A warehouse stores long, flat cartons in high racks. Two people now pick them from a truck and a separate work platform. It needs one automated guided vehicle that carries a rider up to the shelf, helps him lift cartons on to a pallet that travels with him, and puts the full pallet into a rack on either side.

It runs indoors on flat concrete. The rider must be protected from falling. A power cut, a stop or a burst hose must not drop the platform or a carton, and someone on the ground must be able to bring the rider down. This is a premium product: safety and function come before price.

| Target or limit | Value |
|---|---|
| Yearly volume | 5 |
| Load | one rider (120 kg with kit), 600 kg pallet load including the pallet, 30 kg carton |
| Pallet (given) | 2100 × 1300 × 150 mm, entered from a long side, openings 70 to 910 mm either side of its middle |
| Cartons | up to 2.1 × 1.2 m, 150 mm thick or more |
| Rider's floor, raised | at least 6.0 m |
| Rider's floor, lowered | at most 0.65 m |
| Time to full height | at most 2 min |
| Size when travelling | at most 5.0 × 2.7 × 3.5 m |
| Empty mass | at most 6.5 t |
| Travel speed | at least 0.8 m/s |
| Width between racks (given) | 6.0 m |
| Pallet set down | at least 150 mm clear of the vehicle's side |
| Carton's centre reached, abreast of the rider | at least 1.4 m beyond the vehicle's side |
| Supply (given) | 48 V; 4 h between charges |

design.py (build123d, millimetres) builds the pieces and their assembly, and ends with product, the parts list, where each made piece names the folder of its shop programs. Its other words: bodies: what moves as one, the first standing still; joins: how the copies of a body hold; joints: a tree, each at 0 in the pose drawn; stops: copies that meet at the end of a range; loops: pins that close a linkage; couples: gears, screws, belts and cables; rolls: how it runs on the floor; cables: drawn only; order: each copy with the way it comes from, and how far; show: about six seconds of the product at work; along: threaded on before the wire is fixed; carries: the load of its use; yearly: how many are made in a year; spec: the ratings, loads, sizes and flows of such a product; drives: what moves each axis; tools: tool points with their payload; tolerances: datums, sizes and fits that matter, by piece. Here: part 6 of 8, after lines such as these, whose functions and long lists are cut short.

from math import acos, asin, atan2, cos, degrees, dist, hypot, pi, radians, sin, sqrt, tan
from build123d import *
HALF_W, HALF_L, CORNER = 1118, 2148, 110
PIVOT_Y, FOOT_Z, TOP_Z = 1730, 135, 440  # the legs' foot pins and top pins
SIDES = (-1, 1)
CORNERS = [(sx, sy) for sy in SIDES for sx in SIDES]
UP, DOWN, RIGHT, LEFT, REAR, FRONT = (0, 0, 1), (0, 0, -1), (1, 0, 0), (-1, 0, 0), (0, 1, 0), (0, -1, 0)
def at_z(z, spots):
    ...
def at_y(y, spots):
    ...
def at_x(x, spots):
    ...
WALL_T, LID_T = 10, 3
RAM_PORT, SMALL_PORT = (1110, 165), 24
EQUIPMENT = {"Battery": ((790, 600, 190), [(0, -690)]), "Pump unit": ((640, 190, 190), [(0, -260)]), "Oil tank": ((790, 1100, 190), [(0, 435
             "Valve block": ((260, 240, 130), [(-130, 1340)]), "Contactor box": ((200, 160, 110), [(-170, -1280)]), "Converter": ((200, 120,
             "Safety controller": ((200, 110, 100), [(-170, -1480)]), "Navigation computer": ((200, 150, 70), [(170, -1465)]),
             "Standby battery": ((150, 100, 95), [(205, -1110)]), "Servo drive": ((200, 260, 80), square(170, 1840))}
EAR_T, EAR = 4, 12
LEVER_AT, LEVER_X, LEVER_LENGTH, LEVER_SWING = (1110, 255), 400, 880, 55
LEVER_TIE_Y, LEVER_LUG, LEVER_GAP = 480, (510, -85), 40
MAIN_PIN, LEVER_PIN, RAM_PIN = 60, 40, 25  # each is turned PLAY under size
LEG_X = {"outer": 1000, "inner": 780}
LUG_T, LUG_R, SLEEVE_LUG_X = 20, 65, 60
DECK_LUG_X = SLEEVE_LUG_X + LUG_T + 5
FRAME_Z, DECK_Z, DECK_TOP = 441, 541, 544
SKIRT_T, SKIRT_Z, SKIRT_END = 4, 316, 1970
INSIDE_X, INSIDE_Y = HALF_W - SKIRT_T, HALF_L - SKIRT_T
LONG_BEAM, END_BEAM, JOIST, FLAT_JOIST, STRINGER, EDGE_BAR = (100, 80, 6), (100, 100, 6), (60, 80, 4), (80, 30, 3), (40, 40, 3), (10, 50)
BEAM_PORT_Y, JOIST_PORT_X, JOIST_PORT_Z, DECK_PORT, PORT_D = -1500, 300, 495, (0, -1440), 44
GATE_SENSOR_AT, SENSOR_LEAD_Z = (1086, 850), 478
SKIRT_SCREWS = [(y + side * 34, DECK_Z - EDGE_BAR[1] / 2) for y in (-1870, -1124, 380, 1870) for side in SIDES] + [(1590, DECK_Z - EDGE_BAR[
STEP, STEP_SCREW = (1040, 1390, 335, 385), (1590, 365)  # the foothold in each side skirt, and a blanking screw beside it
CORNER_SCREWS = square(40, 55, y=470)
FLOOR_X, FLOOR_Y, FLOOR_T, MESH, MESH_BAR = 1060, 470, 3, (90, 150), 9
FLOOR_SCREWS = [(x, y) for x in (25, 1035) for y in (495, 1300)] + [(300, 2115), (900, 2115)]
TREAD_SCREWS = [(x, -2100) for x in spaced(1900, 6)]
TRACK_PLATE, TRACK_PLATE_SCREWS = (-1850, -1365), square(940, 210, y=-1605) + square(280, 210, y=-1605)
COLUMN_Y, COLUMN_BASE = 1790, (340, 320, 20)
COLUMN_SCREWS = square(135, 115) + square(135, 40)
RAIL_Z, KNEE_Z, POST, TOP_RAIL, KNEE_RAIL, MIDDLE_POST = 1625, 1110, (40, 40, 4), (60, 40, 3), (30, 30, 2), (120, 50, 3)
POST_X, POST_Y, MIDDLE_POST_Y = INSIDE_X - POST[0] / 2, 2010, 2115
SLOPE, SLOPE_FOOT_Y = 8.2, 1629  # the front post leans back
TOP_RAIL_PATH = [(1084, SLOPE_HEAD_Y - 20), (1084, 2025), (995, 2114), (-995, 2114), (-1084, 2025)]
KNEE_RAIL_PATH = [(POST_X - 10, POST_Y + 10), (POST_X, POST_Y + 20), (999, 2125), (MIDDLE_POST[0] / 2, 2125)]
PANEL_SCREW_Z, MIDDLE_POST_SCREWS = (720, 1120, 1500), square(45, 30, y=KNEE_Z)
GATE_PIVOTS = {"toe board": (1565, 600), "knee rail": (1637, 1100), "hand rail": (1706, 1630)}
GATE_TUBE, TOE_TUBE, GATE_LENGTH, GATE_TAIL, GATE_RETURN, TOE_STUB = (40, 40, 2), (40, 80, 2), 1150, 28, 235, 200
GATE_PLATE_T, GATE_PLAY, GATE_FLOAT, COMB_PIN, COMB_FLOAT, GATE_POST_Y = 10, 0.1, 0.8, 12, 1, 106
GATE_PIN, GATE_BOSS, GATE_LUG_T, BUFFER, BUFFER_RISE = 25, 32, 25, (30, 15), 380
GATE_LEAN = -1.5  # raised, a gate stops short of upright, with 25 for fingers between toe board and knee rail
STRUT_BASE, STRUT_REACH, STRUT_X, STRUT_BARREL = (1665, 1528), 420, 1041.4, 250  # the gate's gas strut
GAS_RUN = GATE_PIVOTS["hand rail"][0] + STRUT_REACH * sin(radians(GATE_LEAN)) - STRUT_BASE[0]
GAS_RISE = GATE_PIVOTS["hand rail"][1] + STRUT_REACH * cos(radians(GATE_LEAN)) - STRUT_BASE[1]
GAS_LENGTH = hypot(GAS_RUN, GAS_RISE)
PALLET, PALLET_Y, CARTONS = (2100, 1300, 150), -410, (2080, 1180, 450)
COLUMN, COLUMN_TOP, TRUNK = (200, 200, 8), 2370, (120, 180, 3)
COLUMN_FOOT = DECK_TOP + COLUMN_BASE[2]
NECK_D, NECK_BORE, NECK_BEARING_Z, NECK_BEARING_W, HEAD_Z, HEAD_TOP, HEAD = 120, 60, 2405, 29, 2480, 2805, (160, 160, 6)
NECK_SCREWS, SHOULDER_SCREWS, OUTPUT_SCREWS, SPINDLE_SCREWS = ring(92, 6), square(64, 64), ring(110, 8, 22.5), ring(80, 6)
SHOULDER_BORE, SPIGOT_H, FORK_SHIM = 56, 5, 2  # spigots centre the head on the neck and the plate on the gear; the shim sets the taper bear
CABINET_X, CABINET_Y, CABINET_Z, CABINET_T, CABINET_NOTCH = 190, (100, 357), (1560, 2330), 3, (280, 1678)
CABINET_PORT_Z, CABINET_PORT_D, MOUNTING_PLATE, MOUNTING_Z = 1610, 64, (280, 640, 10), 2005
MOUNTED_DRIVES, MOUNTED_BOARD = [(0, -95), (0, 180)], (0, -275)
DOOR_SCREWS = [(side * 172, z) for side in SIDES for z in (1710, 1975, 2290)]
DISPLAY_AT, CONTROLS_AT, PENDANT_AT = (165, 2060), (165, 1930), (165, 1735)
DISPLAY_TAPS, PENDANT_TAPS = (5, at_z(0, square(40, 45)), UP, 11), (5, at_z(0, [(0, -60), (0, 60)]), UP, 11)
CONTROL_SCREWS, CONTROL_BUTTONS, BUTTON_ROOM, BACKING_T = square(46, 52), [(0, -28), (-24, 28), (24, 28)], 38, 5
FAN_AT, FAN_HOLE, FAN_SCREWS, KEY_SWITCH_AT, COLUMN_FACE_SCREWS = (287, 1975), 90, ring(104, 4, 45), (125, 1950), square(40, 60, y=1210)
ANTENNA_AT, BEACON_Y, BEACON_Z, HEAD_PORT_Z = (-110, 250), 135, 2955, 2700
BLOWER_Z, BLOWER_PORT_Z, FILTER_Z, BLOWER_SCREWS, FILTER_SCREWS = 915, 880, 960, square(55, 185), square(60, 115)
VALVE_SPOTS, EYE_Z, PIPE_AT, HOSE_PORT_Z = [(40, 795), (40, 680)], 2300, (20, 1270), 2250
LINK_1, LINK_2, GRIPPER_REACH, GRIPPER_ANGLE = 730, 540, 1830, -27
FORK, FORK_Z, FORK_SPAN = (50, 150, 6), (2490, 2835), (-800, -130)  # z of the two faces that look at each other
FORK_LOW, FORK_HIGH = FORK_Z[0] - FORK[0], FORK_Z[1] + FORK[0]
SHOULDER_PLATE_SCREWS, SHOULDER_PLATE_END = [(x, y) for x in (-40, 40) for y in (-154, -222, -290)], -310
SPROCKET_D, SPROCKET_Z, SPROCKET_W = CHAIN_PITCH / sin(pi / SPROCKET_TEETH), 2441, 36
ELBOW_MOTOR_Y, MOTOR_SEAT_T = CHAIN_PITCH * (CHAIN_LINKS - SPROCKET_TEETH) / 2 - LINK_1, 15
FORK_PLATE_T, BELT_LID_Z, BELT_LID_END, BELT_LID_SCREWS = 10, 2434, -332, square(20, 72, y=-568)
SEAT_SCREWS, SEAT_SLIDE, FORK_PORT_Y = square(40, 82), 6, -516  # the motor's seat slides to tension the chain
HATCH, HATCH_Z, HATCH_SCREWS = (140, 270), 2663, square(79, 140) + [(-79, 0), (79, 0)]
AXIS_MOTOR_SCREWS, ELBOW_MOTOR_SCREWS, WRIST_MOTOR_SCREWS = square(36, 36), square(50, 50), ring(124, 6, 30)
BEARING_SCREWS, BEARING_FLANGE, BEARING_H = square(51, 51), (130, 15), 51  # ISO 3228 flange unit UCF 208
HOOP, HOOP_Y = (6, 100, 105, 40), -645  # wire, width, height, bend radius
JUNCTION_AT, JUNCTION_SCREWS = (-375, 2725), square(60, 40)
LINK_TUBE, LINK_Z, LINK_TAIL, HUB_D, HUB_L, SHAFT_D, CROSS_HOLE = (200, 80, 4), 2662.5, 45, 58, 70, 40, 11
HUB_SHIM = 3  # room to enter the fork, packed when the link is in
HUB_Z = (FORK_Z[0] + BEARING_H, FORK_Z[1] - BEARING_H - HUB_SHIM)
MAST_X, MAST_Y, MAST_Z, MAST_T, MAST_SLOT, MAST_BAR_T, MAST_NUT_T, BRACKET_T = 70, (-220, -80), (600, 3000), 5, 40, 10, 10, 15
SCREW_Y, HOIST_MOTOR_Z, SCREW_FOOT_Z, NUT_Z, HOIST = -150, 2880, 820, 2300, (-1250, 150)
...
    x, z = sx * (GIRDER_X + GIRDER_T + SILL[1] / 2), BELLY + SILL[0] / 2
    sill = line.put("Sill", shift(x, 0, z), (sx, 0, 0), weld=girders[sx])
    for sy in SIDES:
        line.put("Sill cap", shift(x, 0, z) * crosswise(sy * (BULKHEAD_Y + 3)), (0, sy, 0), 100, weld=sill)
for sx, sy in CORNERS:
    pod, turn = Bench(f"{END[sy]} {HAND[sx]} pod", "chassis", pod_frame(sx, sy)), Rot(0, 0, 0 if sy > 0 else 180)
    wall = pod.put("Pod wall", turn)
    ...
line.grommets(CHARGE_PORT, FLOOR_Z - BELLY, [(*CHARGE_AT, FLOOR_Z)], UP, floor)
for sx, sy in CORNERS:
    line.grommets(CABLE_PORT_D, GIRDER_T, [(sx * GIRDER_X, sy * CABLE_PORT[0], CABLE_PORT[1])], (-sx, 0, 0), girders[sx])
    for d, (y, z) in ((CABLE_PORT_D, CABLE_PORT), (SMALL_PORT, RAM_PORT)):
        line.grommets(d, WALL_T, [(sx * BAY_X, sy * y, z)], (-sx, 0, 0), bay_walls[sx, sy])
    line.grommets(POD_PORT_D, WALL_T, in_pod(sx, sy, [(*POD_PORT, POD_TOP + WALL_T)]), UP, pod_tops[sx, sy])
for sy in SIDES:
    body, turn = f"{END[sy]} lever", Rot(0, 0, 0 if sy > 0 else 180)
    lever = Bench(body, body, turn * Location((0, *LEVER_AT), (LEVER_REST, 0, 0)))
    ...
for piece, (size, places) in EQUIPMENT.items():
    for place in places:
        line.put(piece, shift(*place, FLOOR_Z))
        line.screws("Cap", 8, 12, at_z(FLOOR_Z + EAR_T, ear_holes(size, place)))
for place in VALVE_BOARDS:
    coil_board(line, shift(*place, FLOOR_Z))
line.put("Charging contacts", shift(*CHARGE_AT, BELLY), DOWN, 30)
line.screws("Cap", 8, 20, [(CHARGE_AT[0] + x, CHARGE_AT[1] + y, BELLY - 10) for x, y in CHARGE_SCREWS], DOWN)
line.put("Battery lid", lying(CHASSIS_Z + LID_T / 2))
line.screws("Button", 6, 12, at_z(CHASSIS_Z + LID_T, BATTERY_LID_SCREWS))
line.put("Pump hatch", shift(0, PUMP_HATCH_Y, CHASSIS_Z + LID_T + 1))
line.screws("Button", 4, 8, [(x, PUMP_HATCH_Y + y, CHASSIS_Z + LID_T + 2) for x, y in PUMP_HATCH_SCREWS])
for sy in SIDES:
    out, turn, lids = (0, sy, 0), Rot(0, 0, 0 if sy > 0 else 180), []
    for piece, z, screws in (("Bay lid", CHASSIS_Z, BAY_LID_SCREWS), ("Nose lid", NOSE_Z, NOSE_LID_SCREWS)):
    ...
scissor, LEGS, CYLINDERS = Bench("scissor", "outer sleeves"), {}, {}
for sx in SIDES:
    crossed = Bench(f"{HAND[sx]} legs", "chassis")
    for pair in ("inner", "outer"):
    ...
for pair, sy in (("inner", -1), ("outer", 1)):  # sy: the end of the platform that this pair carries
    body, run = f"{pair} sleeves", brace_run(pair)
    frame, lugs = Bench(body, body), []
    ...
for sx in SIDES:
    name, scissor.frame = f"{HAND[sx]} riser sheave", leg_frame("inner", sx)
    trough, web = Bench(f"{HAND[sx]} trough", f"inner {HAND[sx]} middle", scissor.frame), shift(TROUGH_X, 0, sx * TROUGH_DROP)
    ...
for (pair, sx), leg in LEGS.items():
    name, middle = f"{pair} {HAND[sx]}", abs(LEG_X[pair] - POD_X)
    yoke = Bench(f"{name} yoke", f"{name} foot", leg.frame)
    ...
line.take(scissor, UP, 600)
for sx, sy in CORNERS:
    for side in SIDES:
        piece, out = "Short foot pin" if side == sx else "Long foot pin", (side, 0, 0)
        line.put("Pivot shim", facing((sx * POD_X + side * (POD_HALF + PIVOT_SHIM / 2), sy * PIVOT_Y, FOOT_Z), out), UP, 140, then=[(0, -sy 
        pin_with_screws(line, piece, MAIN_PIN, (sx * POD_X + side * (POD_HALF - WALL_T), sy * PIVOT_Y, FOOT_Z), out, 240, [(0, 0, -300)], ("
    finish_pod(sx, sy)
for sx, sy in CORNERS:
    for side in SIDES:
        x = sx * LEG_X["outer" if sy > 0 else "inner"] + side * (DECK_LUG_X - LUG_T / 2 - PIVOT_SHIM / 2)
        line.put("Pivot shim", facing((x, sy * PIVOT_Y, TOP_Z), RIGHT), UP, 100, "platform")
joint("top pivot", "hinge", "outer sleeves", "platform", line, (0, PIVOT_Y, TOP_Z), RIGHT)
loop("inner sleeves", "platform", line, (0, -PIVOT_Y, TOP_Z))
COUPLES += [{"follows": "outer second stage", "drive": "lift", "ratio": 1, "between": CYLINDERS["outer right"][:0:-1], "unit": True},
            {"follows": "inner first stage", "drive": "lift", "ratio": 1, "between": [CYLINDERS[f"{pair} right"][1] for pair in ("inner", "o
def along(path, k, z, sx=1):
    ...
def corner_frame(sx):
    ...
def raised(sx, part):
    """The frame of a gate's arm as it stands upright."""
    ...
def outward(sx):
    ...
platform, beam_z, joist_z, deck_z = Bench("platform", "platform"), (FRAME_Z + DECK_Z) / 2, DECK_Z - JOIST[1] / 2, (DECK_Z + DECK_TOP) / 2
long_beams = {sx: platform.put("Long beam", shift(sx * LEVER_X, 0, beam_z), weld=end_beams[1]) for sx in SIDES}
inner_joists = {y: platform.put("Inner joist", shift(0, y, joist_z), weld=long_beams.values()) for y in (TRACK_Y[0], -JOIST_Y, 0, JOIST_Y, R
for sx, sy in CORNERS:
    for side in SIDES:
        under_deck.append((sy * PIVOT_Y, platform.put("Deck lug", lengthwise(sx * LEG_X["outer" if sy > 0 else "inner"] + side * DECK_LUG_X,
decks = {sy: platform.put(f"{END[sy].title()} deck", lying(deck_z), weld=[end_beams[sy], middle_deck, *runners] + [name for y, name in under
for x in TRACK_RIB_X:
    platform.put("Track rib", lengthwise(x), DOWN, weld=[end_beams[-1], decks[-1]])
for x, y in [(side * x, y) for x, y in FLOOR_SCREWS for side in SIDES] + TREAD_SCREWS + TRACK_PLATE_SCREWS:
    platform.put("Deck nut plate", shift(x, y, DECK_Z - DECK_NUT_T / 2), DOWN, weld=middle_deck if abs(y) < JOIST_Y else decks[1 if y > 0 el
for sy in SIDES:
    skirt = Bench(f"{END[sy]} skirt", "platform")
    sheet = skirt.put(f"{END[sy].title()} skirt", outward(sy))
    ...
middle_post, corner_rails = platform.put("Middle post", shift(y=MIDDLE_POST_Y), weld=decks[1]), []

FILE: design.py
for sx in SIDES:
    post = platform.put("Corner post", shift(sx * POST_X, POST_Y) * outward(sx), weld=decks[1])
    sloping = platform.put("Sloping post", Location((sx * POST_X, SLOPE_FOOT_Y, DECK_TOP), (-SLOPE, 0, 0)) * Rot(0, 0, 90), weld=decks[1])
    for y, z in GATE_PIVOTS.values():
        platform.put("Gate lug", shift(0, y, z) * lengthwise(sx * (INSIDE_X - POST[0] - GATE_LUG_T / 2)), (-sx, 0, 0), 100, weld=sloping)
    platform.put("Strut lug", lengthwise(sx * (INSIDE_X - POST[0] - GATE_LUG_T / 2)), (-sx, 0, 0), 100, weld=sloping)
    platform.put("Buffer seat", raised(sx, "knee rail") * lengthwise(0), FRONT, weld=sloping)
    knee = platform.put("Knee corner", along(KNEE_RAIL_PATH, 1, KNEE_Z, sx), REAR, weld=post)
    platform.put("Knee rail", along(KNEE_RAIL_PATH, 2, KNEE_Z, sx), weld=[knee, middle_post])
    side_rail = platform.put("Side rail", along(TOP_RAIL_PATH, 0, RAIL_Z + TOP_RAIL[1] / 2, sx), weld=[post, sloping])
    corner_rails.append(platform.put("Corner rail", along(TOP_RAIL_PATH, 1, RAIL_Z + TOP_RAIL[1] / 2, sx), weld=side_rail))
    platform.put("Guard gusset", facing((sx * POST_X, POST_Y + POST[1] / 2, 0), (1, sx, 0), (-sx, 1, 0)), REAR, weld=corner_rails[-1])
platform.put("Back rail", along(TOP_RAIL_PATH, 2, RAIL_Z + TOP_RAIL[1] / 2), weld=[middle_post, *corner_rails])
for y in TRACK_Y:
    platform.put("Rail seat" if y == TRACK_Y[1] else "Rack seat", shift(0, y, DECK_TOP + SEAT_T / 2), weld=decks[-1])
    for sx in SIDES:
        platform.put("End post", shift(y=y) * lengthwise(sx * (RAIL_LENGTH / 2 + BOGIE_BUFFER[1] + 1 + BOGIE_T / 2)), weld=decks[-1])
RACK_BAR_PLACE = crosswise(RACK_OFFSET - RACK_W / 2 - RACK_BAR[1] / 2)
platform.put("Rack bar", shift(0, TRACK_Y[0], SEAT_TOP) * RACK_BAR_PLACE, weld=[decks[-1], "Rack seat-1"])
gate_buffers = {}
platform.grommets(PORT_D, DECK_TOP - DECK_Z, [(*DECK_PORT, DECK_TOP)], UP, decks[-1])
for y, joist in inner_joists.items():
    platform.grommets(PORT_D, JOIST[0], [(sx * JOIST_PORT_X, y - JOIST[0] / 2, JOIST_PORT_Z) for sx in SIDES], FRONT, joist)
for sx in SIDES:
    platform.grommets(PORT_D, LONG_BEAM[1], [(sx * (LEVER_X + LONG_BEAM[1] / 2), y, beam_z) for y in (BEAM_PORT_Y, GATE_SENSOR_AT[1])], (sx, 0, 0), long_beams[sx])
    platform.put("Gate sensor", shift(sx * GATE_SENSOR_AT[0], GATE_SENSOR_AT[1], DECK_TOP))
    platform.put("Sensor nut", shift(sx * GATE_SENSOR_AT[0], GATE_SENSOR_AT[1], DECK_Z), DOWN)
    gate_buffers[sx] = platform.put("Gate buffer", raised(sx, "knee rail") * facing((0, GATE_TUBE[1] / 2 + BUFFER[1], BUFFER_RISE), FRONT), FRONT)
line.take(platform, UP, 600)
line.body = "platform"
for sx, sy in CORNERS:
    x = LEG_X["outer" if sy > 0 else "inner"] + DECK_LUG_X + LUG_T / 2
    pin_with_screws(line, "Top pin", MAIN_PIN, (sx * x, sy * PIVOT_Y, TOP_Z), (-sx, 0, 0), 500, nipple=("Flat nipple", TOP_PIN_LENGTH))
for sx in SIDES:
    skirt = Bench(f"{HAND[sx]} skirt", "platform")
    sheet = skirt.put("Side skirt", lengthwise(sx * (HALF_W - SKIRT_T / 2)))
    skirt.put("Step lip", shift(sx * (INSIDE_X - 7), 0, STEP[2] - SKIRT_T / 2), (-sx, 0, 0), weld=sheet)
    line.take(skirt, (sx, 0, 0))
    line.screws("Button", 8, 16, at_x(sx * HALF_W, SKIRT_SCREWS), (sx, 0, 0))
    line.screws("Button", 5, 12, at_x(sx * HALF_W, [STEP_SCREW]), (sx, 0, 0))
    line.put("Floor mesh", lying(DECK_TOP + FLOOR_T / 2, sx), UP, 2, then=[(0, -600, 0), (0, 0, 300)])
    line.screws("Button", 5, 12, [(sx * x, y, DECK_TOP + FLOOR_T) for x, y in FLOOR_SCREWS], travel=300)
    line.put("Guard panel", lengthwise(sx * (INSIDE_X + 1.5)), (sx, 0, 0))
    line.screws("Button", 4, 8, at_x(sx * (INSIDE_X + 3), PANEL_SCREWS), (sx, 0, 0))
    line.frame = corner_frame(sx)
    line.put("Corner plate", crosswise(1), REAR)
    line.screws("Button", 6, 12, at_y(2, CORNER_SCREWS), REAR)
    line.frame = Location()
line.screws("Button", 5, 12, at_y(MIDDLE_POST_Y + MIDDLE_POST[1] / 2, MIDDLE_POST_SCREWS), REAR)  # they blank the holes for a sign
line.put("Tread plate", lying(DECK_TOP + FLOOR_T / 2))
line.screws("Button", 5, 12, at_z(DECK_TOP + FLOOR_T, TREAD_SCREWS))

for sx in SIDES:
    gate, post_body, arms, tip = f"{HAND[sx]} gate", f"{HAND[sx]} gate post", {}, (-GATE_RETURN - GATE_PLATE_T, 0, GATE_LENGTH)
    for part, (y, z) in GATE_PIVOTS.items():
        kind, body = "Toe" if part == "toe board" else "Gate", f"{HAND[sx]} {part}"
        arm = Bench(body, body, raised(sx, part) * outward(sx))
        tube = arm.put(f"{kind} arm")
        arm.put("Gate boss", facing((0, 0, 0), RIGHT), RIGHT, 60, weld=tube)
        back = arm.put(f"{kind} return", facing((0, 0, GATE_LENGTH), LEFT, UP), LEFT, weld=tube)
        arm.put(f"{kind} plug", facing((-GATE_RETURN - GATE_PLATE_T / 2, 0, GATE_LENGTH), LEFT, UP), LEFT, weld=back)
        if kind == "Toe":
            arm.put("Toe stub", shift(TOE_TUBE[0] / 2 - GATE_RETURN, 0, GATE_LENGTH), DOWN, weld=back)
        if part == "hand rail":
            arm.put("Strut block", facing((-(GATE_TUBE[0] + GATE_LUG_T) / 2, 0, STRUT_REACH), LEFT, UP), LEFT, weld=tube)
        line.take(arm, (sx, 0, 0), 400)
        line.put("Gate pin", facing((sx * (INSIDE_X + 2 * GATE_FLOAT), y, z), (-sx, 0, 0)), (sx, 0, 0), 70)
        line.end_cap((sx * (INSIDE_X - POST[0] - GATE_LUG_T), y, z), (-sx, 0, 0))
        arms[part] = (arm, tube)
    x, y, z = arms["toe board"][0].point(tip)
    link = Bench(post_body, post_body, shift(x - sx * COMB_FLOAT, y, z))
    comb = link.put("Gate comb", lengthwise(-sx * GATE_PLATE_T / 2))
    post = link.put("Gate post", shift(-sx * (GATE_PLATE_T + GATE_TUBE[0] / 2), GATE_POST_Y), (-sx, 0, 0), weld=comb)
    line.take(link, (-sx, 0, 0), 100)
    strut, inward = Bench(f"{gate} strut", f"{gate} strut rod", Location((sx * STRUT_X, *STRUT_BASE), (degrees(atan2(GAS_RISE, GAS_RUN)), 0, 0))), (-sx, 0, 0)
    gas = line.unit([("Strut barrel", strut.frame, f"{gate} strut barrel"), ("Strut rod", strut.frame, strut.body)], inward, 400)
    line.put("Shoulder screw", facing((sx * (INSIDE_X - POST[0] - GATE_LUG_T), *STRUT_BASE), inward), inward, 40)
    line.put("Shoulder screw", facing(arms["hand rail"][0].point((-GATE_TUBE[0] / 2 - GATE_LUG_T, 0, STRUT_REACH)), inward), inward, 40, arms["hand rail"][0].body)
    for part, (arm, tube) in reversed(arms.items()):
        line.put("Comb pivot", facing(arm.point(tip), inward), inward, 40, arm.body)
        if part == "hand rail":
            joint(gate, "hinge", "platform", arm.body, arm, (0, 0, 0), (sx, 0, 0), range=[0, 90 + GATE_LEAN], holds_by=gas)
            joint(f"{gate} strut eye", "hinge", "platform", strut.body, strut, (0, 0, 0), RIGHT)
            joint(strut.name, "slide", strut.body, f"{gate} strut barrel", strut, (0, GAS_LENGTH - STRUT_BARREL, 0), REAR)
            loop(f"{gate} strut barrel", arm.body, strut, (0, GAS_LENGTH, 0))
            joint(post_body, "hinge", arm.body, post_body, arm, tip, (sx, 0, 0))
        else:
            joint(arm.body, "hinge", "platform", arm.body, arm, (0, 0, 0), (sx, 0, 0))
            loop(arm.body, post_body, arm, tip)
    STOPS += [{"joint": gate, "at": 0, "between": [arms["knee rail"][1], gate_buffers[sx]]},
              {"joint": gate, "at": 90 + GATE_LEAN, "between": [post, f"Floor mesh-{SIDES.index(sx) + 1}"]}]


def rail_guide(bench, place, blocks, body, way):
    """A rail with its two blocks, screwed down; the blocks belong to the body that runs on it."""
    frame, bench.frame = bench.frame, bench.frame * place
    names = bench.unit([("Rail", Location(), None), *[("Rail block", shift(x), body) for x in blocks]], way, 100)
    covered = [x for x in RAIL_SCREWS if any(abs(x - at) < BLOCK_LENGTH / 2 + 6 for at in blocks)]
    bench.screws("Cap", 6, 20, [(x, 0, RAIL_SEAT) for x in RAIL_SCREWS if x not in covered])
    bench.screws("Cap", 6, 20, [(x, 0, RAIL_SEAT) for x in covered])
    bench.steps[-1]["aside"] = {name: [100 * v for v in bench.way((side, 0, 0))] for name, side in zip(names[1:], SIDES)}
    bench.frame = frame
    return names


def mounted_drives(bench, place):
    """Two servo drives on a mounting plate; place is on its face."""
    frame, bench.frame = bench.frame, bench.frame * place
    for spot in MOUNTED_DRIVES:
        bench.put("Servo drive", shift(*spot))
        bench.screws("Cap", 8, 12, at_z(EAR_T, ear_holes(EQUIPMENT["Servo drive"][0], spot)))
    bench.frame = frame


def gearmotor(bench, place, case, shaft, size, screws, then=()):
    """Case and shaft as (piece, body); place is on the face that carries it."""
    frame, bench.frame = bench.frame, bench.frame * place
    names = bench.unit([(piece, Location(), body) for piece, body in (case, shaft)], DOWN, 90, then)
    bench.screws("Cap", size, 20, at_z(-10, screws), DOWN, case[1], 420)
    bench.frame = frame
    return names


def flange_bearings(bench, y, turning, lengths):
    for z, way, length in zip(FORK_Z, (UP, DOWN), lengths):
        place = facing((0, y, z), way, RIGHT)
        bench.unit([("Bearing housing", place, None), ("Bearing insert", place, turning)], way, 60)
        bench.screws("Cap", 12, length, [(u, y + v, z + BEARING_FLANGE[1] * way[2]) for u, v in BEARING_SCREWS], way, travel=length + 31, then=[(300, 0, 0)])


def link_shaft(y, hubs):
    """The shims fill the fork; the shaft goes down through bearings and hubs, and is pinned in the second link."""
    line.put("Hub shim", shift(0, y, HUB_Z[1] + HUB_SHIM / 2), RIGHT, 150, "link 2")
    piece = line.put("Link shaft", shift(y=y), UP, 460, "link 2")
    for z, hub in zip((HUB_Z[0] + CROSS_HOLE, HUB_Z[1] - CROSS_HOLE), hubs):
        line.put("Hub pin", facing((-27.5, y, z), RIGHT), RIGHT, 70, "link 2", press=[piece, hub])


def rack_track(bench, place, body, block_x, rack=True):
    """A rail with its end stops, and the rack beside it."""
    rail_guide(bench, place, (-block_x, block_x), body, UP)
    frame, bench.frame = bench.frame, bench.frame * place
    stops = [bench.put("Rail stop", shift(side * STOP_X, 0, STOP_T / 2)) for side in SIDES]
    bench.screws("Cap", 6, 20, at_z(STOP_T, STOP_SCREWS))
    if rack:
        rack = bench.put("Rack", shift(y=RACK_OFFSET))
        bench.screws("Cap", 6, 25, [(x, RACK_OFFSET - RACK_W / 2 - RACK_BAR[1], RACK_SCREW_Z) for x in RACK_SCREWS], FRONT)
    bench.frame = frame
    return rack


deck_rack = rack_track(line, shift(0, TRACK_Y[0], SEAT_TOP), "handler", BOGIE_X)
rack_track(line, shift(0, TRACK_Y[1], SEAT_TOP), "handler", BOGIE_X, False)
line.put("Track plate", lying(DECK_TOP + FLOOR_T / 2))
line.screws("Button", 5, 12, at_z(DECK_TOP + FLOOR_T, TRACK_PLATE_SCREWS))
handler = Bench("handler carriage", "handler")
beam, bogies = handler.put("Handler beam", shift(z=BEAM_Z)), []
for y, piece, way in zip(TRACK_Y, ("Drive bogie", "Idle bogie"), (REAR, UP)):
    bogies.append(handler.put(piece, crosswise(y), way, weld=beam))
    for sx in SIDES:
        handler.put("Bogie foot", shift(sx * BOGIE_X, y, BOGIE_Z + BOGIE_T / 2) * outward(sx), DOWN, weld=bogies[-1])
handler.put("Slew seat", shift(0, SWIVEL_Y, BEAM_TOP + SLEW_SEAT_T / 2), weld=beam)
box_wall = handler.put("Box wall", crosswise(BOX_WALL_Y + WALL_T / 2), FRONT, weld=beam)
box = handler.put("Handler box", travel=900, weld=[bogies[1], beam, box_wall])
box_top = handler.put("Box top", lying((BOX_Z[1] + TOP_PLATE_Z) / 2), weld=[box, box_wall])
for spot in at_z(TOP_PLATE_Z + BRIDGE_T - BRIDGE_DOWEL[1] - 1, BRIDGE_DOWELS):
    handler.put("Bridge dowel", shift(*spot), UP, 40, press=box_top)
handler.grommets(PORT_D, HANDLER_BEAM[2], at_x(HANDLER_BEAM[1] / 2, [FEED_PORT]), RIGHT, beam)
handler.grommets(PORT_D, HANDLER_BEAM[2], [(0, y, BEAM_TOP) for y in (SWIVEL_Y, SWIVEL_PORT_Y)], UP, beam)
handler.grommets(SMALL_PORT, BOGIE_T, [(TRAVERSE_PORT_X, TRACK_Y[0] + BOGIE_T / 2, BEAM_Z)], REAR, bogies[0])
handler.grommets(BOX_PORT_D, WALL_T, [(0, BOX_WALL_Y, BEAM_Z)], FRONT, box_wall)
slew = handler.unit([("Slew case", shift(0, SWIVEL_Y, SLEW_Z), None), ("Slew output", shift(0, SWIVEL_Y, SLEW_Z), "turret")], UP, 100)
handler.screws("Cap", 12, 40, [(x, SWIVEL_Y + y, SLEW_Z + SLEW_BASE[2]) for x, y in SLEW_SCREWS], travel=70)
handler.put("Beam cover")
for sx in SIDES:
    handler.screws("Button", 5, 12, at_x(sx * (HANDLER_BEAM[1] / 2 + 2), BEAM_COVER_SCREWS), (sx, 0, 0))
mounted_drives(handler, shift(z=BOX_DRIVES_Z) * crosswise(BOX_WALL_Y))
handler.put("Box cover", way=FRONT)
handler.screws("Button", 4, 8, at_y(BOX_Y[0] - 2, BOX_SCREWS), FRONT)
place = facing((TRAVERSE_MOTOR[0], TRACK_Y[0] + BOGIE_T / 2, TRAVERSE_MOTOR[1]), FRONT, RIGHT)
traverse = gearmotor(handler, place, ("Traverse motor", "handler"), ("Traverse shaft", "traverse pinion"), 6, AXIS_MOTOR_SCREWS)
traverse_pinion = handler.put("Rack pinion", place * shift(z=28), FRONT, 60, "traverse pinion")
handler.end_cap((place * shift(z=65)).position, FRONT, "traverse pinion")
for sx in SIDES:
    handler.unit([("Bogie buffer", facing((sx * BUFFER_X, y, BOGIE_Z + BOGIE_T / 2), (sx, 0, 0)), None) for y in TRACK_Y], (sx, 0, 0), 30)
line.take(handler)
line.body = "handler"
line.screws("Cap", 6, 30, [(sx * BOGIE_X + u, y + v, BOGIE_Z + BOGIE_T) for y in TRACK_Y for sx in SIDES for u, v in BLOCK_SCREWS])

AT_SWIVEL = shift(y=SWIVEL_Y)
turret = Bench("turret", "turret", AT_SWIVEL)
disc = turret.put("Shaft foot", lying(TURRET_Z - TURRET_T / 2))
turret.grommets(PORT_D, TURRET_T, at_z(TURRET_Z, [TURRET_PORT]), UP, disc)
jack = turret.unit([("Jack body", shift(y=JACK_Y), None), ("Jack rod", shift(y=JACK_Y), "handler bracket")], UP, 100)
turret.screws("Sunk", 12, 45, [(x, JACK_Y, TURRET_Z - TURRET_T) for x, _ in JACK_SCREWS], DOWN)
turret.unit([("Guide shaft", shift(x, y), None) for x, y in GUIDE_SHAFTS], UP, 30)
turret.screws("Sunk", 12, 45, at_z(TURRET_Z - TURRET_T, GUIDE_SHAFTS), DOWN)
line.take(turret, UP, 30, then=[(0, 300, 0)])
line.screws("Sunk", 12, 45, [(x, SWIVEL_Y + y, TURRET_Z) for x, y in TURRET_SCREWS], UP, "turret")

bracket, plate_z = Bench("handler bracket", "handler bracket"), (BRACKET_Z[0] - BRACKET_PLATE_T / 2, COLLAR_Z + BRACKET_PLATE_T / 2)
foot, on_post = bracket.put("Bracket foot", AT_SWIVEL * lying(plate_z[0])), shift(y=BRACKET_POST_Y) * Rot(0, 0, 45)
post, arms = bracket.put("Bracket post", on_post, weld=foot), []
guides = [foot, bracket.put("Bracket collar", AT_SWIVEL * lying(plate_z[1]), weld=post)]
bracket.put("Post cap", on_post * lying(BRACKET_Z[1] + BRACKET_POST[2] / 2), weld=post)
housings = {(x, z + GUIDE_HOUSING[1] / 2): plate for z, plate in zip((TURRET_Z + 1, COLLAR_Z), guides) for x, _ in GUIDE_SHAFTS}
housings = {(x, z): bracket.put("Guide housing", shift(x, SWIVEL_Y, z), FRONT, 100, weld=plate) for (x, z), plate in housings.items()}
for sx in SIDES:
    out, axis = Vector(sx, 1).normalized(), Vector(0, BRACKET_POST_Y)
    arms.append(bracket.put("Bracket arm", facing(axis + Vector(UP) * (BRACKET_Z[1] - BRACKET_ARM[1] / 2), out, (sx, -1, 0)), (sx, 1, 0), weld=post))
    slope = out * cos(STRUT_RISE) + Vector(UP) * sin(STRUT_RISE)
    strut = bracket.put("Bracket strut", facing(axis + out * STRUT_FOOT[0] + Vector(UP) * STRUT_FOOT[1], slope, Vector(UP) * cos(STRUT_RISE) - out * sin(STRUT_RISE)), (sx, -1, 0), weld=[post, arms[-1]])
    bracket.put("Bracket gusset", facing(axis + Vector(sx, -1).normalized() * (BRACKET_STRUT[1] / 2 + 2.5), (1, -sx, 0), out), (sx, -1, 0), weld=[strut, foot])
head = bracket.put("Head plate", crosswise(HEAD_PLATE_Y + BOGIE_T / 2), REAR, weld=arms)
for sx in SIDES:
    bracket.put("Head shelf", lying(SHELF_TOP + SHELF_T / 2, sx), REAR, weld=head)
bracket.put("Hood post", lengthwise(HOOD_POST_X), REAR, weld=head)
for spot in GUIDE_ROLLERS:
    bracket.put("Guide roller", shift(*spot, BRACKET_Z[0] + LEVER_GAP / 2), UP, 60)
    bracket.put("Roller pin", facing((*spot, BRACKET_Z[0] + LEVER_GAP), DOWN), UP, 80)
    bracket.end_cap((*spot, BRACKET_Z[0] - BRACKET_PLATE_T), DOWN)
for (x, z), boss in housings.items():
    for side in SIDES:
        bracket.put("Guide bush", shift(x, SWIVEL_Y, z + side * (GUIDE_HOUSING[1] - GUIDE_BUSH_L) / 2), (0, 0, side), 40, press=boss)
    bracket.put("Grease nipple", facing((x, SWIVEL_Y - GUIDE_HOUSING[0] / 2, z), FRONT), FRONT, 20)
place = facing((REACH_MOTOR[0], HEAD_PLATE_Y, REACH_MOTOR[1]), REAR, RIGHT)
reach = gearmotor(bracket, place, ("Axis motor", "handler bracket"), ("Axis shaft", "reach pinion"), 6, AXIS_MOTOR_SCREWS)
reach_pinion = bracket.put("Rack pinion", place * shift(z=28), REAR, 60, "reach pinion")
bracket.end_cap((place * shift(z=65)).position, REAR, "reach pinion")
line.take(bracket, UP, 700)
line.screws("Sunk", 12, 45, [(0, SWIVEL_Y + JACK_Y, COLLAR_Z + BRACKET_PLATE_T)], UP, "handler bracket")
tie = Bench("turret tie", "turret", AT_SWIVEL)
tie.put("Shaft tie", lying(TIE_Z + TURRET_T / 2, -1))
pin_with_screws(tie, "Swivel pin", LEVER_PIN, (0, 0, TIE_Z), UP, 50)
line.take(tie, UP, 100)
line.screws("Sunk", 12, 45, [(x, SWIVEL_Y, TIE_Z + TURRET_T) for x, _ in GUIDE_SHAFTS], UP, "turret")
bridge = Bench("shaft bridge", "handler")
bridge.put("Swivel bush", AT_SWIVEL * lying(TOP_PLATE_Z + BRIDGE_T / 2), UP, 30, press=bridge.put("Shaft bridge", lying(TOP_PLATE_Z + BRIDGE_T / 2)))
line.take(bridge, UP, 100)
line.put("Bridge cover", lying(TOP_PLATE_Z + BRIDGE_T + BRIDGE_COVER_T / 2))
for length, spots in ((25, BRIDGE_SCREWS), (40, BOX_TOP_SCREWS)):
    line.screws("Cap", 12, length, at_z(TOP_PLATE_Z + BRIDGE_T + BRIDGE_COVER_T, spots))

frame, on_beam, end_z = Bench("reach frame", "reach frame", shift(y=FRAME_Y)), shift(0, REACH_RAIL_Y - FRAME_Y, REACH_BEAM_Z), REACH_BEAM_Z - BEAM_END[1] / 2
beam = frame.put("Reach beam", shift(z=FRAME_HEAD_Z + REACH_BEAM[1] / 2))
frame.put("Reach rack bar", on_beam * RACK_BAR_PLACE, weld=[beam, frame.put("Reach seat", on_beam * shift(z=-SEAT_T / 2), weld=beam)])
uprights = []
for sx in SIDES:
    frame.put("Beam end plate", shift(z=end_z) * lengthwise(sx * (REACH_BEAM_X + 5)), (sx, 0, 0), weld=beam)
    lean = (sx * sin(FRAME_LEAN), 0, cos(FRAME_LEAN))
    pair = [frame.put("Frame post", shift(sx * FRAME_POST_X), DOWN, weld=beam),
            frame.put("Frame diagonal", facing((sx * FRAME_FOOT[0], 0, FRAME_FOOT[1]), lean, (sx * lean[2], 0, -sx * lean[0])), DOWN, weld=beam)]
    frame.put("Frame rail", facing((0, 0, MID_RAIL_Z), (sx, 0, 0), UP), REAR, weld=pair)
    uprights += pair

sill = frame.put("Frame sill", shift(z=FRAME_FOOT[1] - FRAME_RAIL[1] / 2), DOWN, weld=uprights)
for sy, z in SILL_STRIP_Z.items():
    frame.put("Sill strip", shift(z=z) * crosswise(sy * (FRAME_RAIL[0] + SILL_STRIP[1]) / 2), (0, sy, 0), weld=sill)
reach_rack, forks = rack_track(frame, on_beam, "handler bracket", BLOCK_X), []
for sx in SIDES:  # the fingers are fork arms, and are spread to suit the pallet before they lift it
    finger, out, place = f"{HAND[sx]} finger", (sx, 0, 0), shift(sx * FINGER_X, 0, SLIDE_Z)
    frame.put("Beam bumper", shift(z=end_z) * lengthwise(sx * (REACH_BEAM_X + 12.5)), out)
    frame.screws("Button", 8, 16, [(sx * (REACH_BEAM_X + 15), y, end_z + z) for y, z in CAP_SCREWS], out)
    slide = frame.unit([("Finger slide", place * outward(sx), None), ("Finger carriage", place, finger)], UP, 2, [(0, 200, 0)])
    frame.screws("Cap", 8, 16, [(sx * FINGER_X + x, 0, SLIDE_Z + 10) for x in SLIDE_SCREWS], travel=60, then=[(0, 200, 0)])
    blade = Bench(finger, finger, frame.frame * place)
    forks.append(blade.put("Fork arm"))
    blade.put("Finger plate", lying(SLIDE_H + FINGER_T / 2))
    blade.screws("Cap", 12, 40, at_z(SLIDE_H + FINGER_T, SHANK_SCREWS))
    frame.take(blade, REAR)
    frame.screws("Cap", 8, 30, [(sx * FINGER_X + x, y, SLIDE_Z + SLIDE_H + FINGER_T) for x, y in FINGER_SCREWS], UP, finger)
    joint(finger, "slide", "reach frame", finger, frame, (sx * FINGER_X, 0, SLIDE_Z), RIGHT, range=[-FINGER_TRAVEL, FINGER_TRAVEL])
    drive(finger, slide, 1000, 1500, 50)
line.take(frame, REAR)
line.body = "handler bracket"
line.screws("Cap", 6, 30, [(sx * BLOCK_X + u, REACH_RAIL_Y + v, SHELF_TOP + SHELF_T) for sx in SIDES for u, v in BLOCK_SCREWS])
line.put("Hood skirt")
for sx in SIDES:
    line.screws("Button", 6, 12, [(sx * (HOOD_X + 3), y, SHELF_TOP + SHELF_T / 2) for y in SKIRT_SCREW_Y], (sx, 0, 0))
line.put("Hood")
line.screws("Button", 6, 12, [(x, HEAD_PLATE_Y + BOGIE_T / 2, HOOD_RIDGE[1] + 2) for x in HOOD_SCREW_X])
line.put("Hood end", crosswise(HOOD_Y[1] + 1), REAR)
line.screws("Button", 5, 12, [(HOOD_POST_X, HOOD_Y[1] + 2, z) for z in HOOD_END_SCREW_Z], REAR)
line.body = "pallet"
pallet = line.put("Pallet", shift(0, PALLET_Y, DECK_TOP), UP, 30, then=[(0, 1100, 0), (0, 0, 1200)])
line.put("Cartons", shift(0, PALLET_Y, DECK_TOP + PALLET[2]), rests=pallet)
line.body = "platform"

# Swivelled, the pallet lies from 690 to 1990 beside the axis: the traverse sets it down 270 outside the deck, and draws the tines back to 118 inside it
LIFTED = {"handler lift": HANDLER_LIFT}  # the pallet clears the deck and the end posts before it moves sideways
PARKED = {"shoulder": 30, "wrist": 60, "gripper turn": -90 - GRIPPER_ANGLE}  # the gripper stands lengthwise beside the deck, outside the pallet's swing
joint("pallet", "slide", "reach frame", "pallet", line, (0, PALLET_Y, TINE_Z), REAR, range=[round(FRAME_Y + SHANK_Y + FORK_ARM[1] - PALLET_Y + PALLET[1] / 2, 1), 1020],
      comes_out=True, lifts_off=True, after={**LIFTED, **PARKED, "swivel": SWIVEL})  # it only lies on the tines, from their shanks until it slides off their tips
joint("traverse", "slide", "platform", "handler", line, (0, TRACK_Y[0], BOGIE_Z), RIGHT, range=[-TRAVERSE, TRAVERSE], after=LIFTED)
joint("traverse pinion", "hinge", "handler", "traverse pinion", line, (TRAVERSE_MOTOR[0], TRACK_Y[0], TRAVERSE_MOTOR[1]), REAR)
joint("swivel", "hinge", "handler", "turret", turret, (0, 0, SLEW_Z + SLEW_PARTING), UP, range=[-SWIVEL, SWIVEL], after={**LIFTED, **PARKED})
joint("handler lift", "slide", "turret", "handler bracket", turret, (0, 0, BRACKET_Z[0]), UP, range=[0, HANDLER_LIFT])
joint("reach", "slide", "handler bracket", "reach frame", line, (0, REACH_RAIL_Y, REACH_BEAM_Z), RIGHT, range=[-TRAVERSE, TRAVERSE], after=LIFTED)
joint("reach pinion", "hinge", "handler bracket", "reach pinion", line, (REACH_MOTOR[0], HEAD_PLATE_Y, REACH_MOTOR[1]), REAR)
COUPLES += [{"follows": "traverse pinion", "drive": "traverse", "ratio": degrees(1 / PINION_R), "between": [traverse_pinion, deck_rack], "unit": True},
            {"follows": "reach pinion", "drive": "reach", "ratio": -degrees(1 / PINION_R), "between": [reach_pinion, reach_rack], "unit": True}]
drive("traverse", traverse, 1800, 3600, 180)
drive("reach", reach, 1800, 3600, 180)
drive("swivel", slew, 900, 1800, 12)  # 1600 kg m2 and friction take 450 N m, and 1.5 degrees of tilt 260
drive("handler lift", jack, 25000, 32000, 20)  # 9 kN with 600 kg; at full reach the bushes add 7 kN when greased, and 12 when dry

AT_COLUMN, AT_ELBOW, AT_WRIST = (shift(y=y) for y in (COLUMN_Y, COLUMN_Y - LINK_1, COLUMN_Y - LINK_1 - LINK_2))
column = Bench("column", "platform", AT_COLUMN)
tube = column.put("Column tube")
column.nuts(16, at_x(COLUMN[2] - COLUMN[0] / 2, VALVE_SPOTS[:1]), RIGHT, tube, then=[(0, 0, -300)])
column.nuts(16, at_x(COLUMN[2] - COLUMN[0] / 2, VALVE_SPOTS[1:]), RIGHT, tube, then=[(0, 0, -300)])
column.nuts(16, [(0, COLUMN[2] - COLUMN[1] / 2, EYE_Z)], REAR, tube, then=[(0, 0, 300)])
base = column.put("Column base", lying(DECK_TOP + COLUMN_BASE[2] / 2), DOWN, weld=tube)
neck = column.put("Neck", weld=column.put("Column cap", lying(COLUMN_TOP + 10), weld=tube))
column.put("Trunk", shift(y=(COLUMN[1] + TRUNK[1]) / 2), REAR, weld=[tube, base])
cabinet = column.put("Cabinet", way=REAR, weld=tube)
column.put("Cabinet floor", travel=800, weld=cabinet)
for sx in SIDES:
    column.put("Door nut strip", crosswise(CABINET_Y[1] - CABINET_T - BACKING_T / 2, sx), UP, 800, weld=cabinet)
on_side = lambda centre, out=0: facing((-CABINET_X - out, *centre), LEFT, FRONT)
column.put("Control nut plate", on_side(CONTROLS_AT, -CABINET_T - BACKING_T / 2), UP, 600, weld=cabinet)
column.put("Mounting plate", shift(z=MOUNTING_Z) * crosswise(CABINET_Y[0] + CABINET_T + MOUNTING_PLATE[2] / 2, -1), REAR, weld=cabinet)
column.put("Cabinet roof", lying(CABINET_Z[1] + CABINET_T / 2), weld=cabinet)
column.grommets(CABINET_PORT_D, COLUMN[2] + CABINET_T, [(0, CABINET_Y[0] + CABINET_T, CABINET_PORT_Z)], REAR, tube)
column.grommets(PORT_D, COLUMN[2], at_x(COLUMN[0] / 2, [PIPE_AT, (0, HOSE_PORT_Z)]), RIGHT, tube)
line.take(column, UP, 8, then=[(0, -700, 0)])
line.frame = AT_COLUMN
for sx in SIDES:
    line.screws("Cap", 16, 45, at_z(COLUMN_FOOT, [(x, y) for x, y in COLUMN_SCREWS if sx * x > 0]), travel=60, then=[(sx * 400, 0, 0)])
for piece, centre, taps in (("Display", DISPLAY_AT, DISPLAY_TAPS), ("Pendant", PENDANT_AT, PENDANT_TAPS)):
    line.put(piece, on_side(centre), LEFT, 100)
    line.screws("Button", 5, 12, [(CABINET_T - CABINET_X, centre[0] - u, centre[1] + v) for u, v, _ in taps[1]], RIGHT)
station = Bench("rider's buttons", "platform", AT_COLUMN * on_side(CONTROLS_AT, 1))
buttons(station, "Control plate", CONTROL_BUTTONS, 2)
line.take(station, LEFT, 100)
line.screws("Button", 5, 12, [(-CABINET_X - 2, CONTROLS_AT[0] + u, CONTROLS_AT[1] + v) for u, v in CONTROL_SCREWS], LEFT)
line.put("Antenna", shift(*ANTENNA_AT, CABINET_Z[1] + CABINET_T), UP, 50)
line.put("Button nut", shift(*ANTENNA_AT, CABINET_Z[1]), DOWN, 50)
inside = shift(z=MOUNTING_Z) * crosswise(CABINET_Y[0] + CABINET_T + MOUNTING_PLATE[2], -1)
mounted_drives(line, inside)
coil_board(line, inside * shift(*MOUNTED_BOARD))
line.put("Filter fan", on_side(FAN_AT), LEFT, 100)
line.screws("Button", 4, 8, [(-CABINET_X - 4, FAN_AT[0] + u, FAN_AT[1] + v) for u, v in FAN_SCREWS], LEFT)
door = Bench("cabinet door", "platform", AT_COLUMN)
door.put("Cabinet door", crosswise(CABINET_Y[1] + 1))
for piece, y, way in (("Key switch", 2, REAR), ("Button nut", 0, FRONT)):
    door.put(piece, facing(at_y(CABINET_Y[1] + y, [KEY_SWITCH_AT])[0], REAR), way, 50)
line.take(door, REAR)
line.screws("Button", 5, 12, at_y(CABINET_Y[1] + 2, DOOR_SCREWS), REAR)
side = COLUMN[0] / 2
line.put("Blower", facing((side, 0, BLOWER_Z), RIGHT, REAR), RIGHT)
line.screws("Cap", 8, 16, [(side + 8, y, BLOWER_Z + z) for y, z in BLOWER_SCREWS], RIGHT, travel=400)
line.unit([(piece, facing((-side, 0, FILTER_Z), LEFT, FRONT), None) for piece in ("Vacuum filter", "Inlet bend")], LEFT)
line.screws("Cap", 8, 16, [(-side - 8, y, FILTER_Z + z) for y, z in FILTER_SCREWS], LEFT, travel=400)
line.unit([("Relief valve", facing(spot, LEFT), None) for spot in at_x(-side, VALVE_SPOTS)], LEFT, 400)
line.screws("Button", 8, 16, at_y(-COLUMN[1] / 2, COLUMN_FACE_SCREWS), FRONT)  # they blank the holes for an accessory
line.put("Lifting eye", facing((0, -COLUMN[1] / 2, EYE_Z), FRONT, RIGHT), FRONT, 50)

link = Bench("link 1", "link 1", AT_COLUMN)
foot = link.put("Link foot", lying(FORK_LOW - 10))
neck_housing = link.put("Neck housing", weld=foot)
strips = [link.put("Fork strip", lengthwise(sx * (FORK[1] - FORK[2]) / 2), weld=foot) for sx in SIDES]
lower = link.put("Lower fork", lying(FORK_Z[0] - FORK_PLATE_T / 2), weld=strips)
for _, y in BELT_LID_SCREWS[::2]:
    link.put("Lid block", crosswise(y), DOWN, weld=lower)
shells = [link.put(f"Link shell {HAND[sx]}", weld=lower) for sx in SIDES]
upper = link.put("Upper fork", shift(z=FORK_HIGH - FORK[0] / 2), weld=shells)
link.put("Bearing nut plate", shift(0, -LINK_1, FORK_Z[1] + FORK[2] + FORK_PLATE_T / 2), FRONT, weld=upper)
link.put("Shoulder nut plate", lying(FORK_HIGH - FORK[2] - FORK_PLATE_T / 2), REAR, weld=upper)
link.put("Hose hoop", shift(0, HOOP_Y, FORK_HIGH - FORK[2]), weld=upper)
# The bearing is pressed into the link by its cup, and then on to the neck by its cone, with a sleeve through the housing: no force passes its rollers
cone, cup = link.unit([("Neck bearing cone", shift(z=NECK_BEARING_Z), "platform"), ("Neck bearing cup", shift(z=NECK_BEARING_Z), None)], DOWN, 100)
JOINS += [[cone, neck, "press"], [cup, neck_housing, "press"]]
link.grommets(PORT_D, FORK[0], [(0, FORK_PORT_Y, FORK_HIGH)], UP, upper)
link.put("Motor seat", shift(0, ELBOW_MOTOR_Y, FORK_Z[0] + MOTOR_SEAT_T / 2), REAR, 400)
link.screws("Cap", 10, 25, [(x, ELBOW_MOTOR_Y + y, FORK_Z[0] + MOTOR_SEAT_T) for x, y in SEAT_SCREWS], travel=420)
place = facing((0, ELBOW_MOTOR_Y, FORK_Z[0] + MOTOR_SEAT_T), DOWN, RIGHT)
elbow_motor = gearmotor(link, place, ("Elbow motor", "link 1"), ("Elbow output", "elbow shaft"), 8, ELBOW_MOTOR_SCREWS, [(300, 0, 0)])
link.put("Link hatch", shift(0, ELBOW_MOTOR_Y, HATCH_Z) * lengthwise(FORK[1] / 2 + 1), RIGHT)
link.screws("Button", 4, 8, [(FORK[1] / 2 + 2, ELBOW_MOTOR_Y + y, HATCH_Z + z) for y, z in HATCH_SCREWS], RIGHT)
link.put("Junction box", facing((4 - FORK[1] / 2, *JUNCTION_AT), RIGHT, REAR), REAR, 400)
link.screws("Button", 5, 12, [(-FORK[1] / 2, JUNCTION_AT[0] + y, JUNCTION_AT[1] + z) for y, z in JUNCTION_SCREWS], LEFT)
flange_bearings(link, -LINK_1, "link 2", (25, 40))
line.take(link, UP, 300)

head = Bench("column head", "platform", AT_COLUMN)
tube = head.put("Head tube", weld=head.put("Head floor", lying(HEAD_Z + 10)))
head.put("Head top", lying(HEAD_TOP - 7.5), weld=tube)
cheeks = [head.put("Beacon cheek", lengthwise(x), REAR, weld=tube) for x in (-50, 50)]
head.put("Beacon shelf", lying(BEACON_Z + 2.5), weld=cheeks)
head.grommets(SMALL_PORT, HEAD[2], [(0, HEAD[1] / 2, HEAD_PORT_Z)], REAR, tube)
head.put("Beacon", shift(0, BEACON_Y, BEACON_Z + 5), UP, 50)
head.put("Button nut", shift(0, BEACON_Y, BEACON_Z), DOWN, 50)
line.take(head, UP, 500)
line.screws("Cap", 12, 40, at_z(HEAD_Z + 20, NECK_SCREWS))
shoulder = line.unit([("Shoulder motor", shift(z=HEAD_TOP), None), ("Shoulder output", shift(z=HEAD_TOP), "link 1")], UP, 500)
line.screws("Cap", 10, 25, at_z(HEAD_TOP + 12, SHOULDER_SCREWS))
line.put("Fork shim", lying(FORK_HIGH + FORK_SHIM / 2), body="link 1")
bridge, plate_top = Bench("shoulder plate", "link 1", AT_COLUMN), FORK_HIGH + FORK_SHIM + 15
bridge.put("Hose hoop", shift(0, -100, plate_top), weld=bridge.put("Shoulder plate", lying(plate_top - 7.5)))
line.take(bridge)
line.screws("Cap", 10, 30, at_z(plate_top, OUTPUT_SCREWS), body="link 1")
line.screws("Cap", 12, 40, at_z(plate_top, SHOULDER_PLATE_SCREWS), body="link 1")
line.frame = Location()

second = Bench("link 2", "link 2", AT_ELBOW)
tube = second.put("Link tube", shift(z=LINK_Z))
hubs = {y: [second.put("Link hub", facing((0, y, z + way[2] * HUB_L / 2), way, REAR), (0, 0, -way[2]), 100, weld=tube) for z, way in zip(HUB_Z, (UP, DOWN))] for y in (0, -LINK_2)}
line.take(second, FRONT)
link_shaft(COLUMN_Y - LINK_1, hubs[0])
line.frame, line.body, sprockets = AT_COLUMN, "link 1", []
for y, body in ((ELBOW_MOTOR_Y, "elbow shaft"), (-LINK_1, "link 2")):
    sprockets.append(line.put("Sprocket", shift(0, y, SPROCKET_Z), DOWN, 60, body))
    line.end_cap((0, y, SPROCKET_Z), DOWN, body, 100)
elbow_chain = line.copy("Elbow chain", shift(0, (ELBOW_MOTOR_Y - LINK_1) / 2, SPROCKET_Z + SPROCKET_W / 2))
line.steps.append({"put": [elbow_chain], "in_place": "threaded"})  # it is laid round both sprockets and closed with its connecting link
line.put("Belt lid", lying(BELT_LID_Z - 1), DOWN, 80)
line.screws("Button", 5, 12, at_z(BELT_LID_Z - 2, BELT_LID_SCREWS), DOWN)
line.frame = Location()

mast = Bench("mast", "mast", AT_WRIST)
channel = mast.put("Mast")
mast.put("Hoist nut plate", shift(0, SCREW_Y, HOIST_MOTOR_Z) * lengthwise(MAST_T + MAST_NUT_T / 2 - MAST_X), FRONT, weld=channel)
for sx in SIDES:
    mast.put("Handle nut plate", shift(y=HANDLE_Y) * lengthwise(sx * (MAST_X - MAST_T - MAST_NUT_T / 2)), FRONT, weld=channel)
for sx in SIDES:
    mast.put("Mast bar", facing((0, MAST_Y[0] + MAST_BAR_T / 2, MAST_RAIL_Z), FRONT, (0, 0, -sx)), FRONT, weld=channel)
for z in (FORK_Z[0] - BRACKET_T / 2, FORK_Z[1] + BRACKET_T / 2):
    mast.put("Mast bracket", lying(z), REAR, weld=channel)
wrist_stop = mast.put("Wrist stop", lying(LINK_Z - 70), REAR, weld=channel)
flange_bearings(mast, 0, "link 2", (25, 25))
hoist = mast.unit([("Hoist motor", facing((-MAST_X, SCREW_Y, HOIST_MOTOR_Z), LEFT, UP), None), ("Hoist output", shift(0, SCREW_Y, HOIST_MOTOR_Z - 38), "hoist screw")], LEFT)
mast.screws("Cap", 8, 30, [(-MAST_X - 12, SCREW_Y + y, HOIST_MOTOR_Z + z) for y, z in HOIST_SCREWS], LEFT)
spindle = Bench("ball screw", "boom", AT_WRIST * shift(y=SCREW_Y))
screw, nut = spindle.unit([("Ball screw", Location(), "hoist screw"), ("Ball nut", shift(z=NUT_Z), None)])
spindle.put("Nut bracket", lying(NUT_Z + 10), UP, 700)
spindle.screws("Cap", 5, 25, at_z(NUT_Z - 12, NUT_SCREWS), DOWN)
mast.take(spindle, DOWN, 2400)
mast.screws("Cap", 8, 30, [(0, SCREW_Y, HOIST_MOTOR_Z + 38)], UP, "hoist screw")
bearing = Bench("screw foot", "mast", AT_WRIST * shift(0, SCREW_Y, SCREW_FOOT_Z))
foot = bearing.put("Screw foot")
inner, outer = bearing.unit([("Foot bearing inner", shift(z=-6), "hoist screw"), ("Foot bearing outer", shift(z=-6), None)], UP, 30)
JOINS += [[inner, screw, "press"], [outer, foot, "press"]]
mast.take(bearing, DOWN)
hood = Bench("mast hood", "mast", AT_WRIST * shift(HOOD_SHIFT, SCREW_Y))
hood.put("Mast lid", lying(3093), weld=hood.put("Mast hood"))
mast.take(hood)
mast.screws("Button", 5, 12, at_x(-MAST_X - MAST_HOOD[2], HOOD_SCREWS), LEFT)

for sx in SIDES:
    out = (sx, 0, 0)
    mast.put("Foot shim", shift(0, SCREW_Y, SCREW_FOOT_Z) * lengthwise(sx * (MAST_X - MAST_T - FOOT_SHIM / 2)), DOWN)
    mast.screws("Button", 6, 16, [(sx * MAST_X, y, SCREW_FOOT_Z) for y in FOOT_SCREW_Y], out)
    mast.put("Handle", crosswise(HANDLE_Y, sx), out)
    mast.screws("Cap", 8, 40, [(sx * (MAST_X + HANDLE_FOOT), HANDLE_Y, z) for z in HANDLE_SCREW_Z], out)
    mast.put("Grip", shift(sx * 320, HANDLE_Y, 1375) * outward(sx), UP, 50)
    track = facing((sx * MAST_RAIL_X, MAST_Y[0], MAST_RAIL_Z), FRONT, UP)
    rail_guide(mast, track, [z - MAST_RAIL_Z for z in HOIST_BLOCK_Z], "boom", UP)
    mast.put("Rail stop", track * shift(-STOP_X, 0, STOP_T / 2), FRONT)  # it keeps the lower block on its rail
    mast.screws("Cap", 6, 20, [(track * shift(x, y, STOP_T)).position for x, y in STOP_SCREWS if x < 0], FRONT)
mast.put("Chain strip", shift(0, *CHAIN_STRIP_AT) * lengthwise(-MAST_X - 1.5), LEFT)
mast.screws("Button", 5, 12, [(-MAST_X - 3, CHAIN_STRIP_AT[0], CHAIN_STRIP_AT[1] + z) for z in CHAIN_STRIP_SCREWS], LEFT)
line.take(mast, FRONT, 40, then=[(300, 0, 0), (0, 0, 600)])
link_shaft(COLUMN_Y - LINK_1 - LINK_2, hubs[-LINK_2])
line.frame, line.body = AT_WRIST, "mast"
wrist_motor = gearmotor(line, shift(z=FORK_Z[0] - BRACKET_T), ("Wrist motor", "mast"), ("Wrist output", "link 2"), 8, WRIST_MOTOR_SCREWS)

boom = Bench("boom", "boom", AT_WRIST)
carriage = boom.put("Hoist carriage", crosswise(CARRIAGE_Y - CARRIAGE_T / 2))
tube = boom.put("Boom", shift(z=BOOM_Z), FRONT, weld=carriage)
for sx in SIDES:
    boom.put("Boom gusset", lengthwise(sx * (BOOM[1] / 2 + 2.5)), (sx, 0, 0), weld=[tube, carriage])
boom.put("Valve pad", shift(0, BOOM_VALVE_Y, VALVE_Z - VALVE_PAD_T / 2) * Rot(0, 0, 90), weld=tube)
boom.grommets(BOOM_PORT_D, BOOM[2], [(0, BOOM_PORTS[0], BOOM_Z + BOOM[0] / 2)], UP, tube)
boom.grommets(PORT_D, BOOM[2], [(-BOOM[1] / 2, BOOM_PORTS[1], BOOM_Z)], LEFT, tube)
worm = boom.unit([("Worm motor", shift(0, -GRIPPER_REACH, BOOM_Z), None), ("Worm output", shift(0, -GRIPPER_REACH, SPINDLE_SEAT) * Rot(0, 0, GRIPPER_ANGLE), "gripper")], FRONT)
boom.screws("Button", 6, 12, [(x, y - GRIPPER_REACH, BOOM_Z + BOOM[0] / 2) for x, y in WORM_SCREWS])
boom.put("Boom cap", shift(z=BOOM_Z) * crosswise(BOOM_TIP), FRONT)
boom.screws("Button", 6, 16, [(x, BOOM_TIP - 7, BOOM_Z) for x, _ in WORM_END_SCREWS], FRONT)
line.take(boom, FRONT)
line.body = "boom"
line.screws("Cap", 6, 25, at_y(BOOM_ROOT, HOIST_BLOCK_SCREWS), FRONT)
line.screws("Cap", 8, 30, at_y(BOOM_ROOT, TONGUE_SCREWS), FRONT)
line.put("Vacuum valve", shift(0, BOOM_VALVE_Y, VALVE_Z) * Rot(0, 0, 90))
line.screws("Cap", 8, 12, [(0, BOOM_VALVE_Y + x, VALVE_Z + EAR_T) for x, _ in ear_holes(VACUUM_VALVE)])

gripper, under = Bench("gripper", "gripper", AT_WRIST * shift(y=-GRIPPER_REACH) * Rot(0, 0, GRIPPER_ANGLE)), GRIPPER_Z - GRIPPER[2]
gripper_plate = gripper.put("Gripper plate", lying(GRIPPER_Z - GRIPPER[2] / 2))
gripper.put("Key", shift(11, 0, SPINDLE_SEAT + 22), RIGHT, 20, press=gripper.put("Spindle"))
gripper.screws("Cap", 8, 20, at_z(under, SPINDLE_SCREWS), DOWN)
for sx in SIDES:
    gripper.unit([("Suction bar", shift(sx * BAR_X, 0, under), None), ("Suction cups", shift(sx * BAR_X, 0, under - BAR_H), None)], DOWN)
    gripper.screws("Button", 6, 16, [(sx * BAR_X + x, y, GRIPPER_Z) for x, y in BAR_SCREWS])
    gripper.put("Hose elbow", shift(sx * ELBOW_AT[0], ELBOW_AT[1], GRIPPER_Z), UP, 50)
gripper.put("Vacuum valve", shift(0, GRIPPER_VALVE_Y, GRIPPER_Z))
gripper.screws("Cap", 8, 20, at_z(GRIPPER_Z + EAR_T, ear_holes(VACUUM_VALVE, (0, GRIPPER_VALVE_Y))))
gripper.nuts(8, at_z(under, ear_holes(VACUUM_VALVE, (0, GRIPPER_VALVE_Y))), DOWN)
cover = Bench("valve cover", "gripper", gripper.frame)
sheet = cover.put("Valve cover")
cover.put("Valve cover nose", way=FRONT, weld=sheet)
for sx in SIDES:
    cover.grommets(COVER_PORT_D, 2, [(sx * 105, GRIPPER_VALVE_Y, COVER_PORT_Z)], (sx, 0, 0), sheet)
cover.put("Carton sensor", shift(z=CARTON_SENSOR_Z) * crosswise(NOSE_FACE_Y + 1, -1), REAR, 50)
cover.screws("Button", 4, 8, [(x, NOSE_FACE_Y - 1, CARTON_SENSOR_Z) for x, _ in CARTON_SENSOR_SCREWS], FRONT)
gripper.take(cover, FRONT, 500)
gripper.screws("Button", 8, 16, at_z(GRIPPER_Z + 2, COVER_SCREWS))
gripper.nuts(8, at_z(under, COVER_SCREWS), DOWN)
line.take(gripper, DOWN, 100)
line.screws("Cap", 10, 25, [(0, -GRIPPER_REACH, SPINDLE_SEAT + 54)], UP, "gripper")
line.frame, line.body = Location(), "platform"

joint("shoulder", "hinge", "platform", "link 1", link, (0, 0, NECK_BEARING_Z), UP, range=[-90, 90])
joint("elbow", "hinge", "link 1", "link 2", second, (0, 0, LINK_Z), UP, range=[-140, 140])
joint("elbow shaft", "hinge", "link 1", "elbow shaft", link, (0, ELBOW_MOTOR_Y, FORK_Z[0]), UP)
joint("wrist", "hinge", "link 2", "mast", mast, (0, 0, LINK_Z), UP, range=[-90, 90])
joint("hoist", "slide", "mast", "boom", mast, (0, MAST_Y[0], BOOM_Z), UP, range=list(HOIST), after=PARKED)  # its foot is reached beside the deck
joint("hoist screw", "hinge", "mast", "hoist screw", mast, (0, SCREW_Y, HOIST_MOTOR_Z), UP)
joint("gripper turn", "hinge", "boom", "gripper", gripper, (0, 0, BOOM_Z), UP, range=[-90 - GRIPPER_ANGLE, 90 - GRIPPER_ANGLE])
COUPLES += [{"follows": "elbow shaft", "drive": "elbow", "between": sprockets, "belt": elbow_chain},
            {"follows": "hoist screw", "drive": "hoist", "ratio": -18, "between": [screw, nut], "unit": True}]
STOPS += [{"joint": "wrist", "at": angle, "between": [wrist_stop, "Link tube-1"]} for angle in (-90, 90)]
# With 30 kg the stretched arm has 450, 265 and 150 kg m about these axes. The wheels' brakes give 1.3 m/s2, or 1.4 with no pallet load: the arm's hold 720, 500 and 400 N m
drive("shoulder", shoulder, 400, 800, 30)
drive("elbow", elbow_motor, 220, 430, 30)
drive("wrist", wrist_motor, 150, 400, 30)
drive("hoist", hoist, 2500, 6000, 250)
drive("gripper turn", worm, 40, 80, 45)


# ---------------------------------------------------------------- Cables and hoses

CABLES, RUBBER, ORANGE, PALE = [], "black rubber", "#d9661a plastic", "#e4e2dc plastic"
WORLD = Location()


def cable(d, finish, *stretches):
    """Each stretch is a body, a frame, and corners in that frame. The corners are rounded to 3.5 diameters."""
    spots, through = [(body, (frame * shift(*corner)).position) for body, frame, *corners in stretches for corner in corners], []
    legs = [b - a for (_, a), (_, b) in zip(spots, spots[1:])]
    room = [leg.length * (0.9 if leg in (legs[0], legs[-1]) else 0.49) for leg in legs]
    for k, ((body, spot), before, after) in enumerate(zip(spots, legs[:1] + legs, legs + legs[-1:])):
        turn = radians(before.get_angle(after))
        cut = min(d * max(3.5 * tan(turn / 2), turn > 0.002), *room[max(k - 1, 0):k + 1])
        for leg, side in ((before, -1), (after, 1)) if cut > 1 else ((after, 0),):
            through.append([body, [round(v, 1) for v in spot + leg.normalized() * side * cut], [round(v, 3) for v in leg.normalized()]])
    CABLES.append({"d": d, "finish": finish, "through": through})
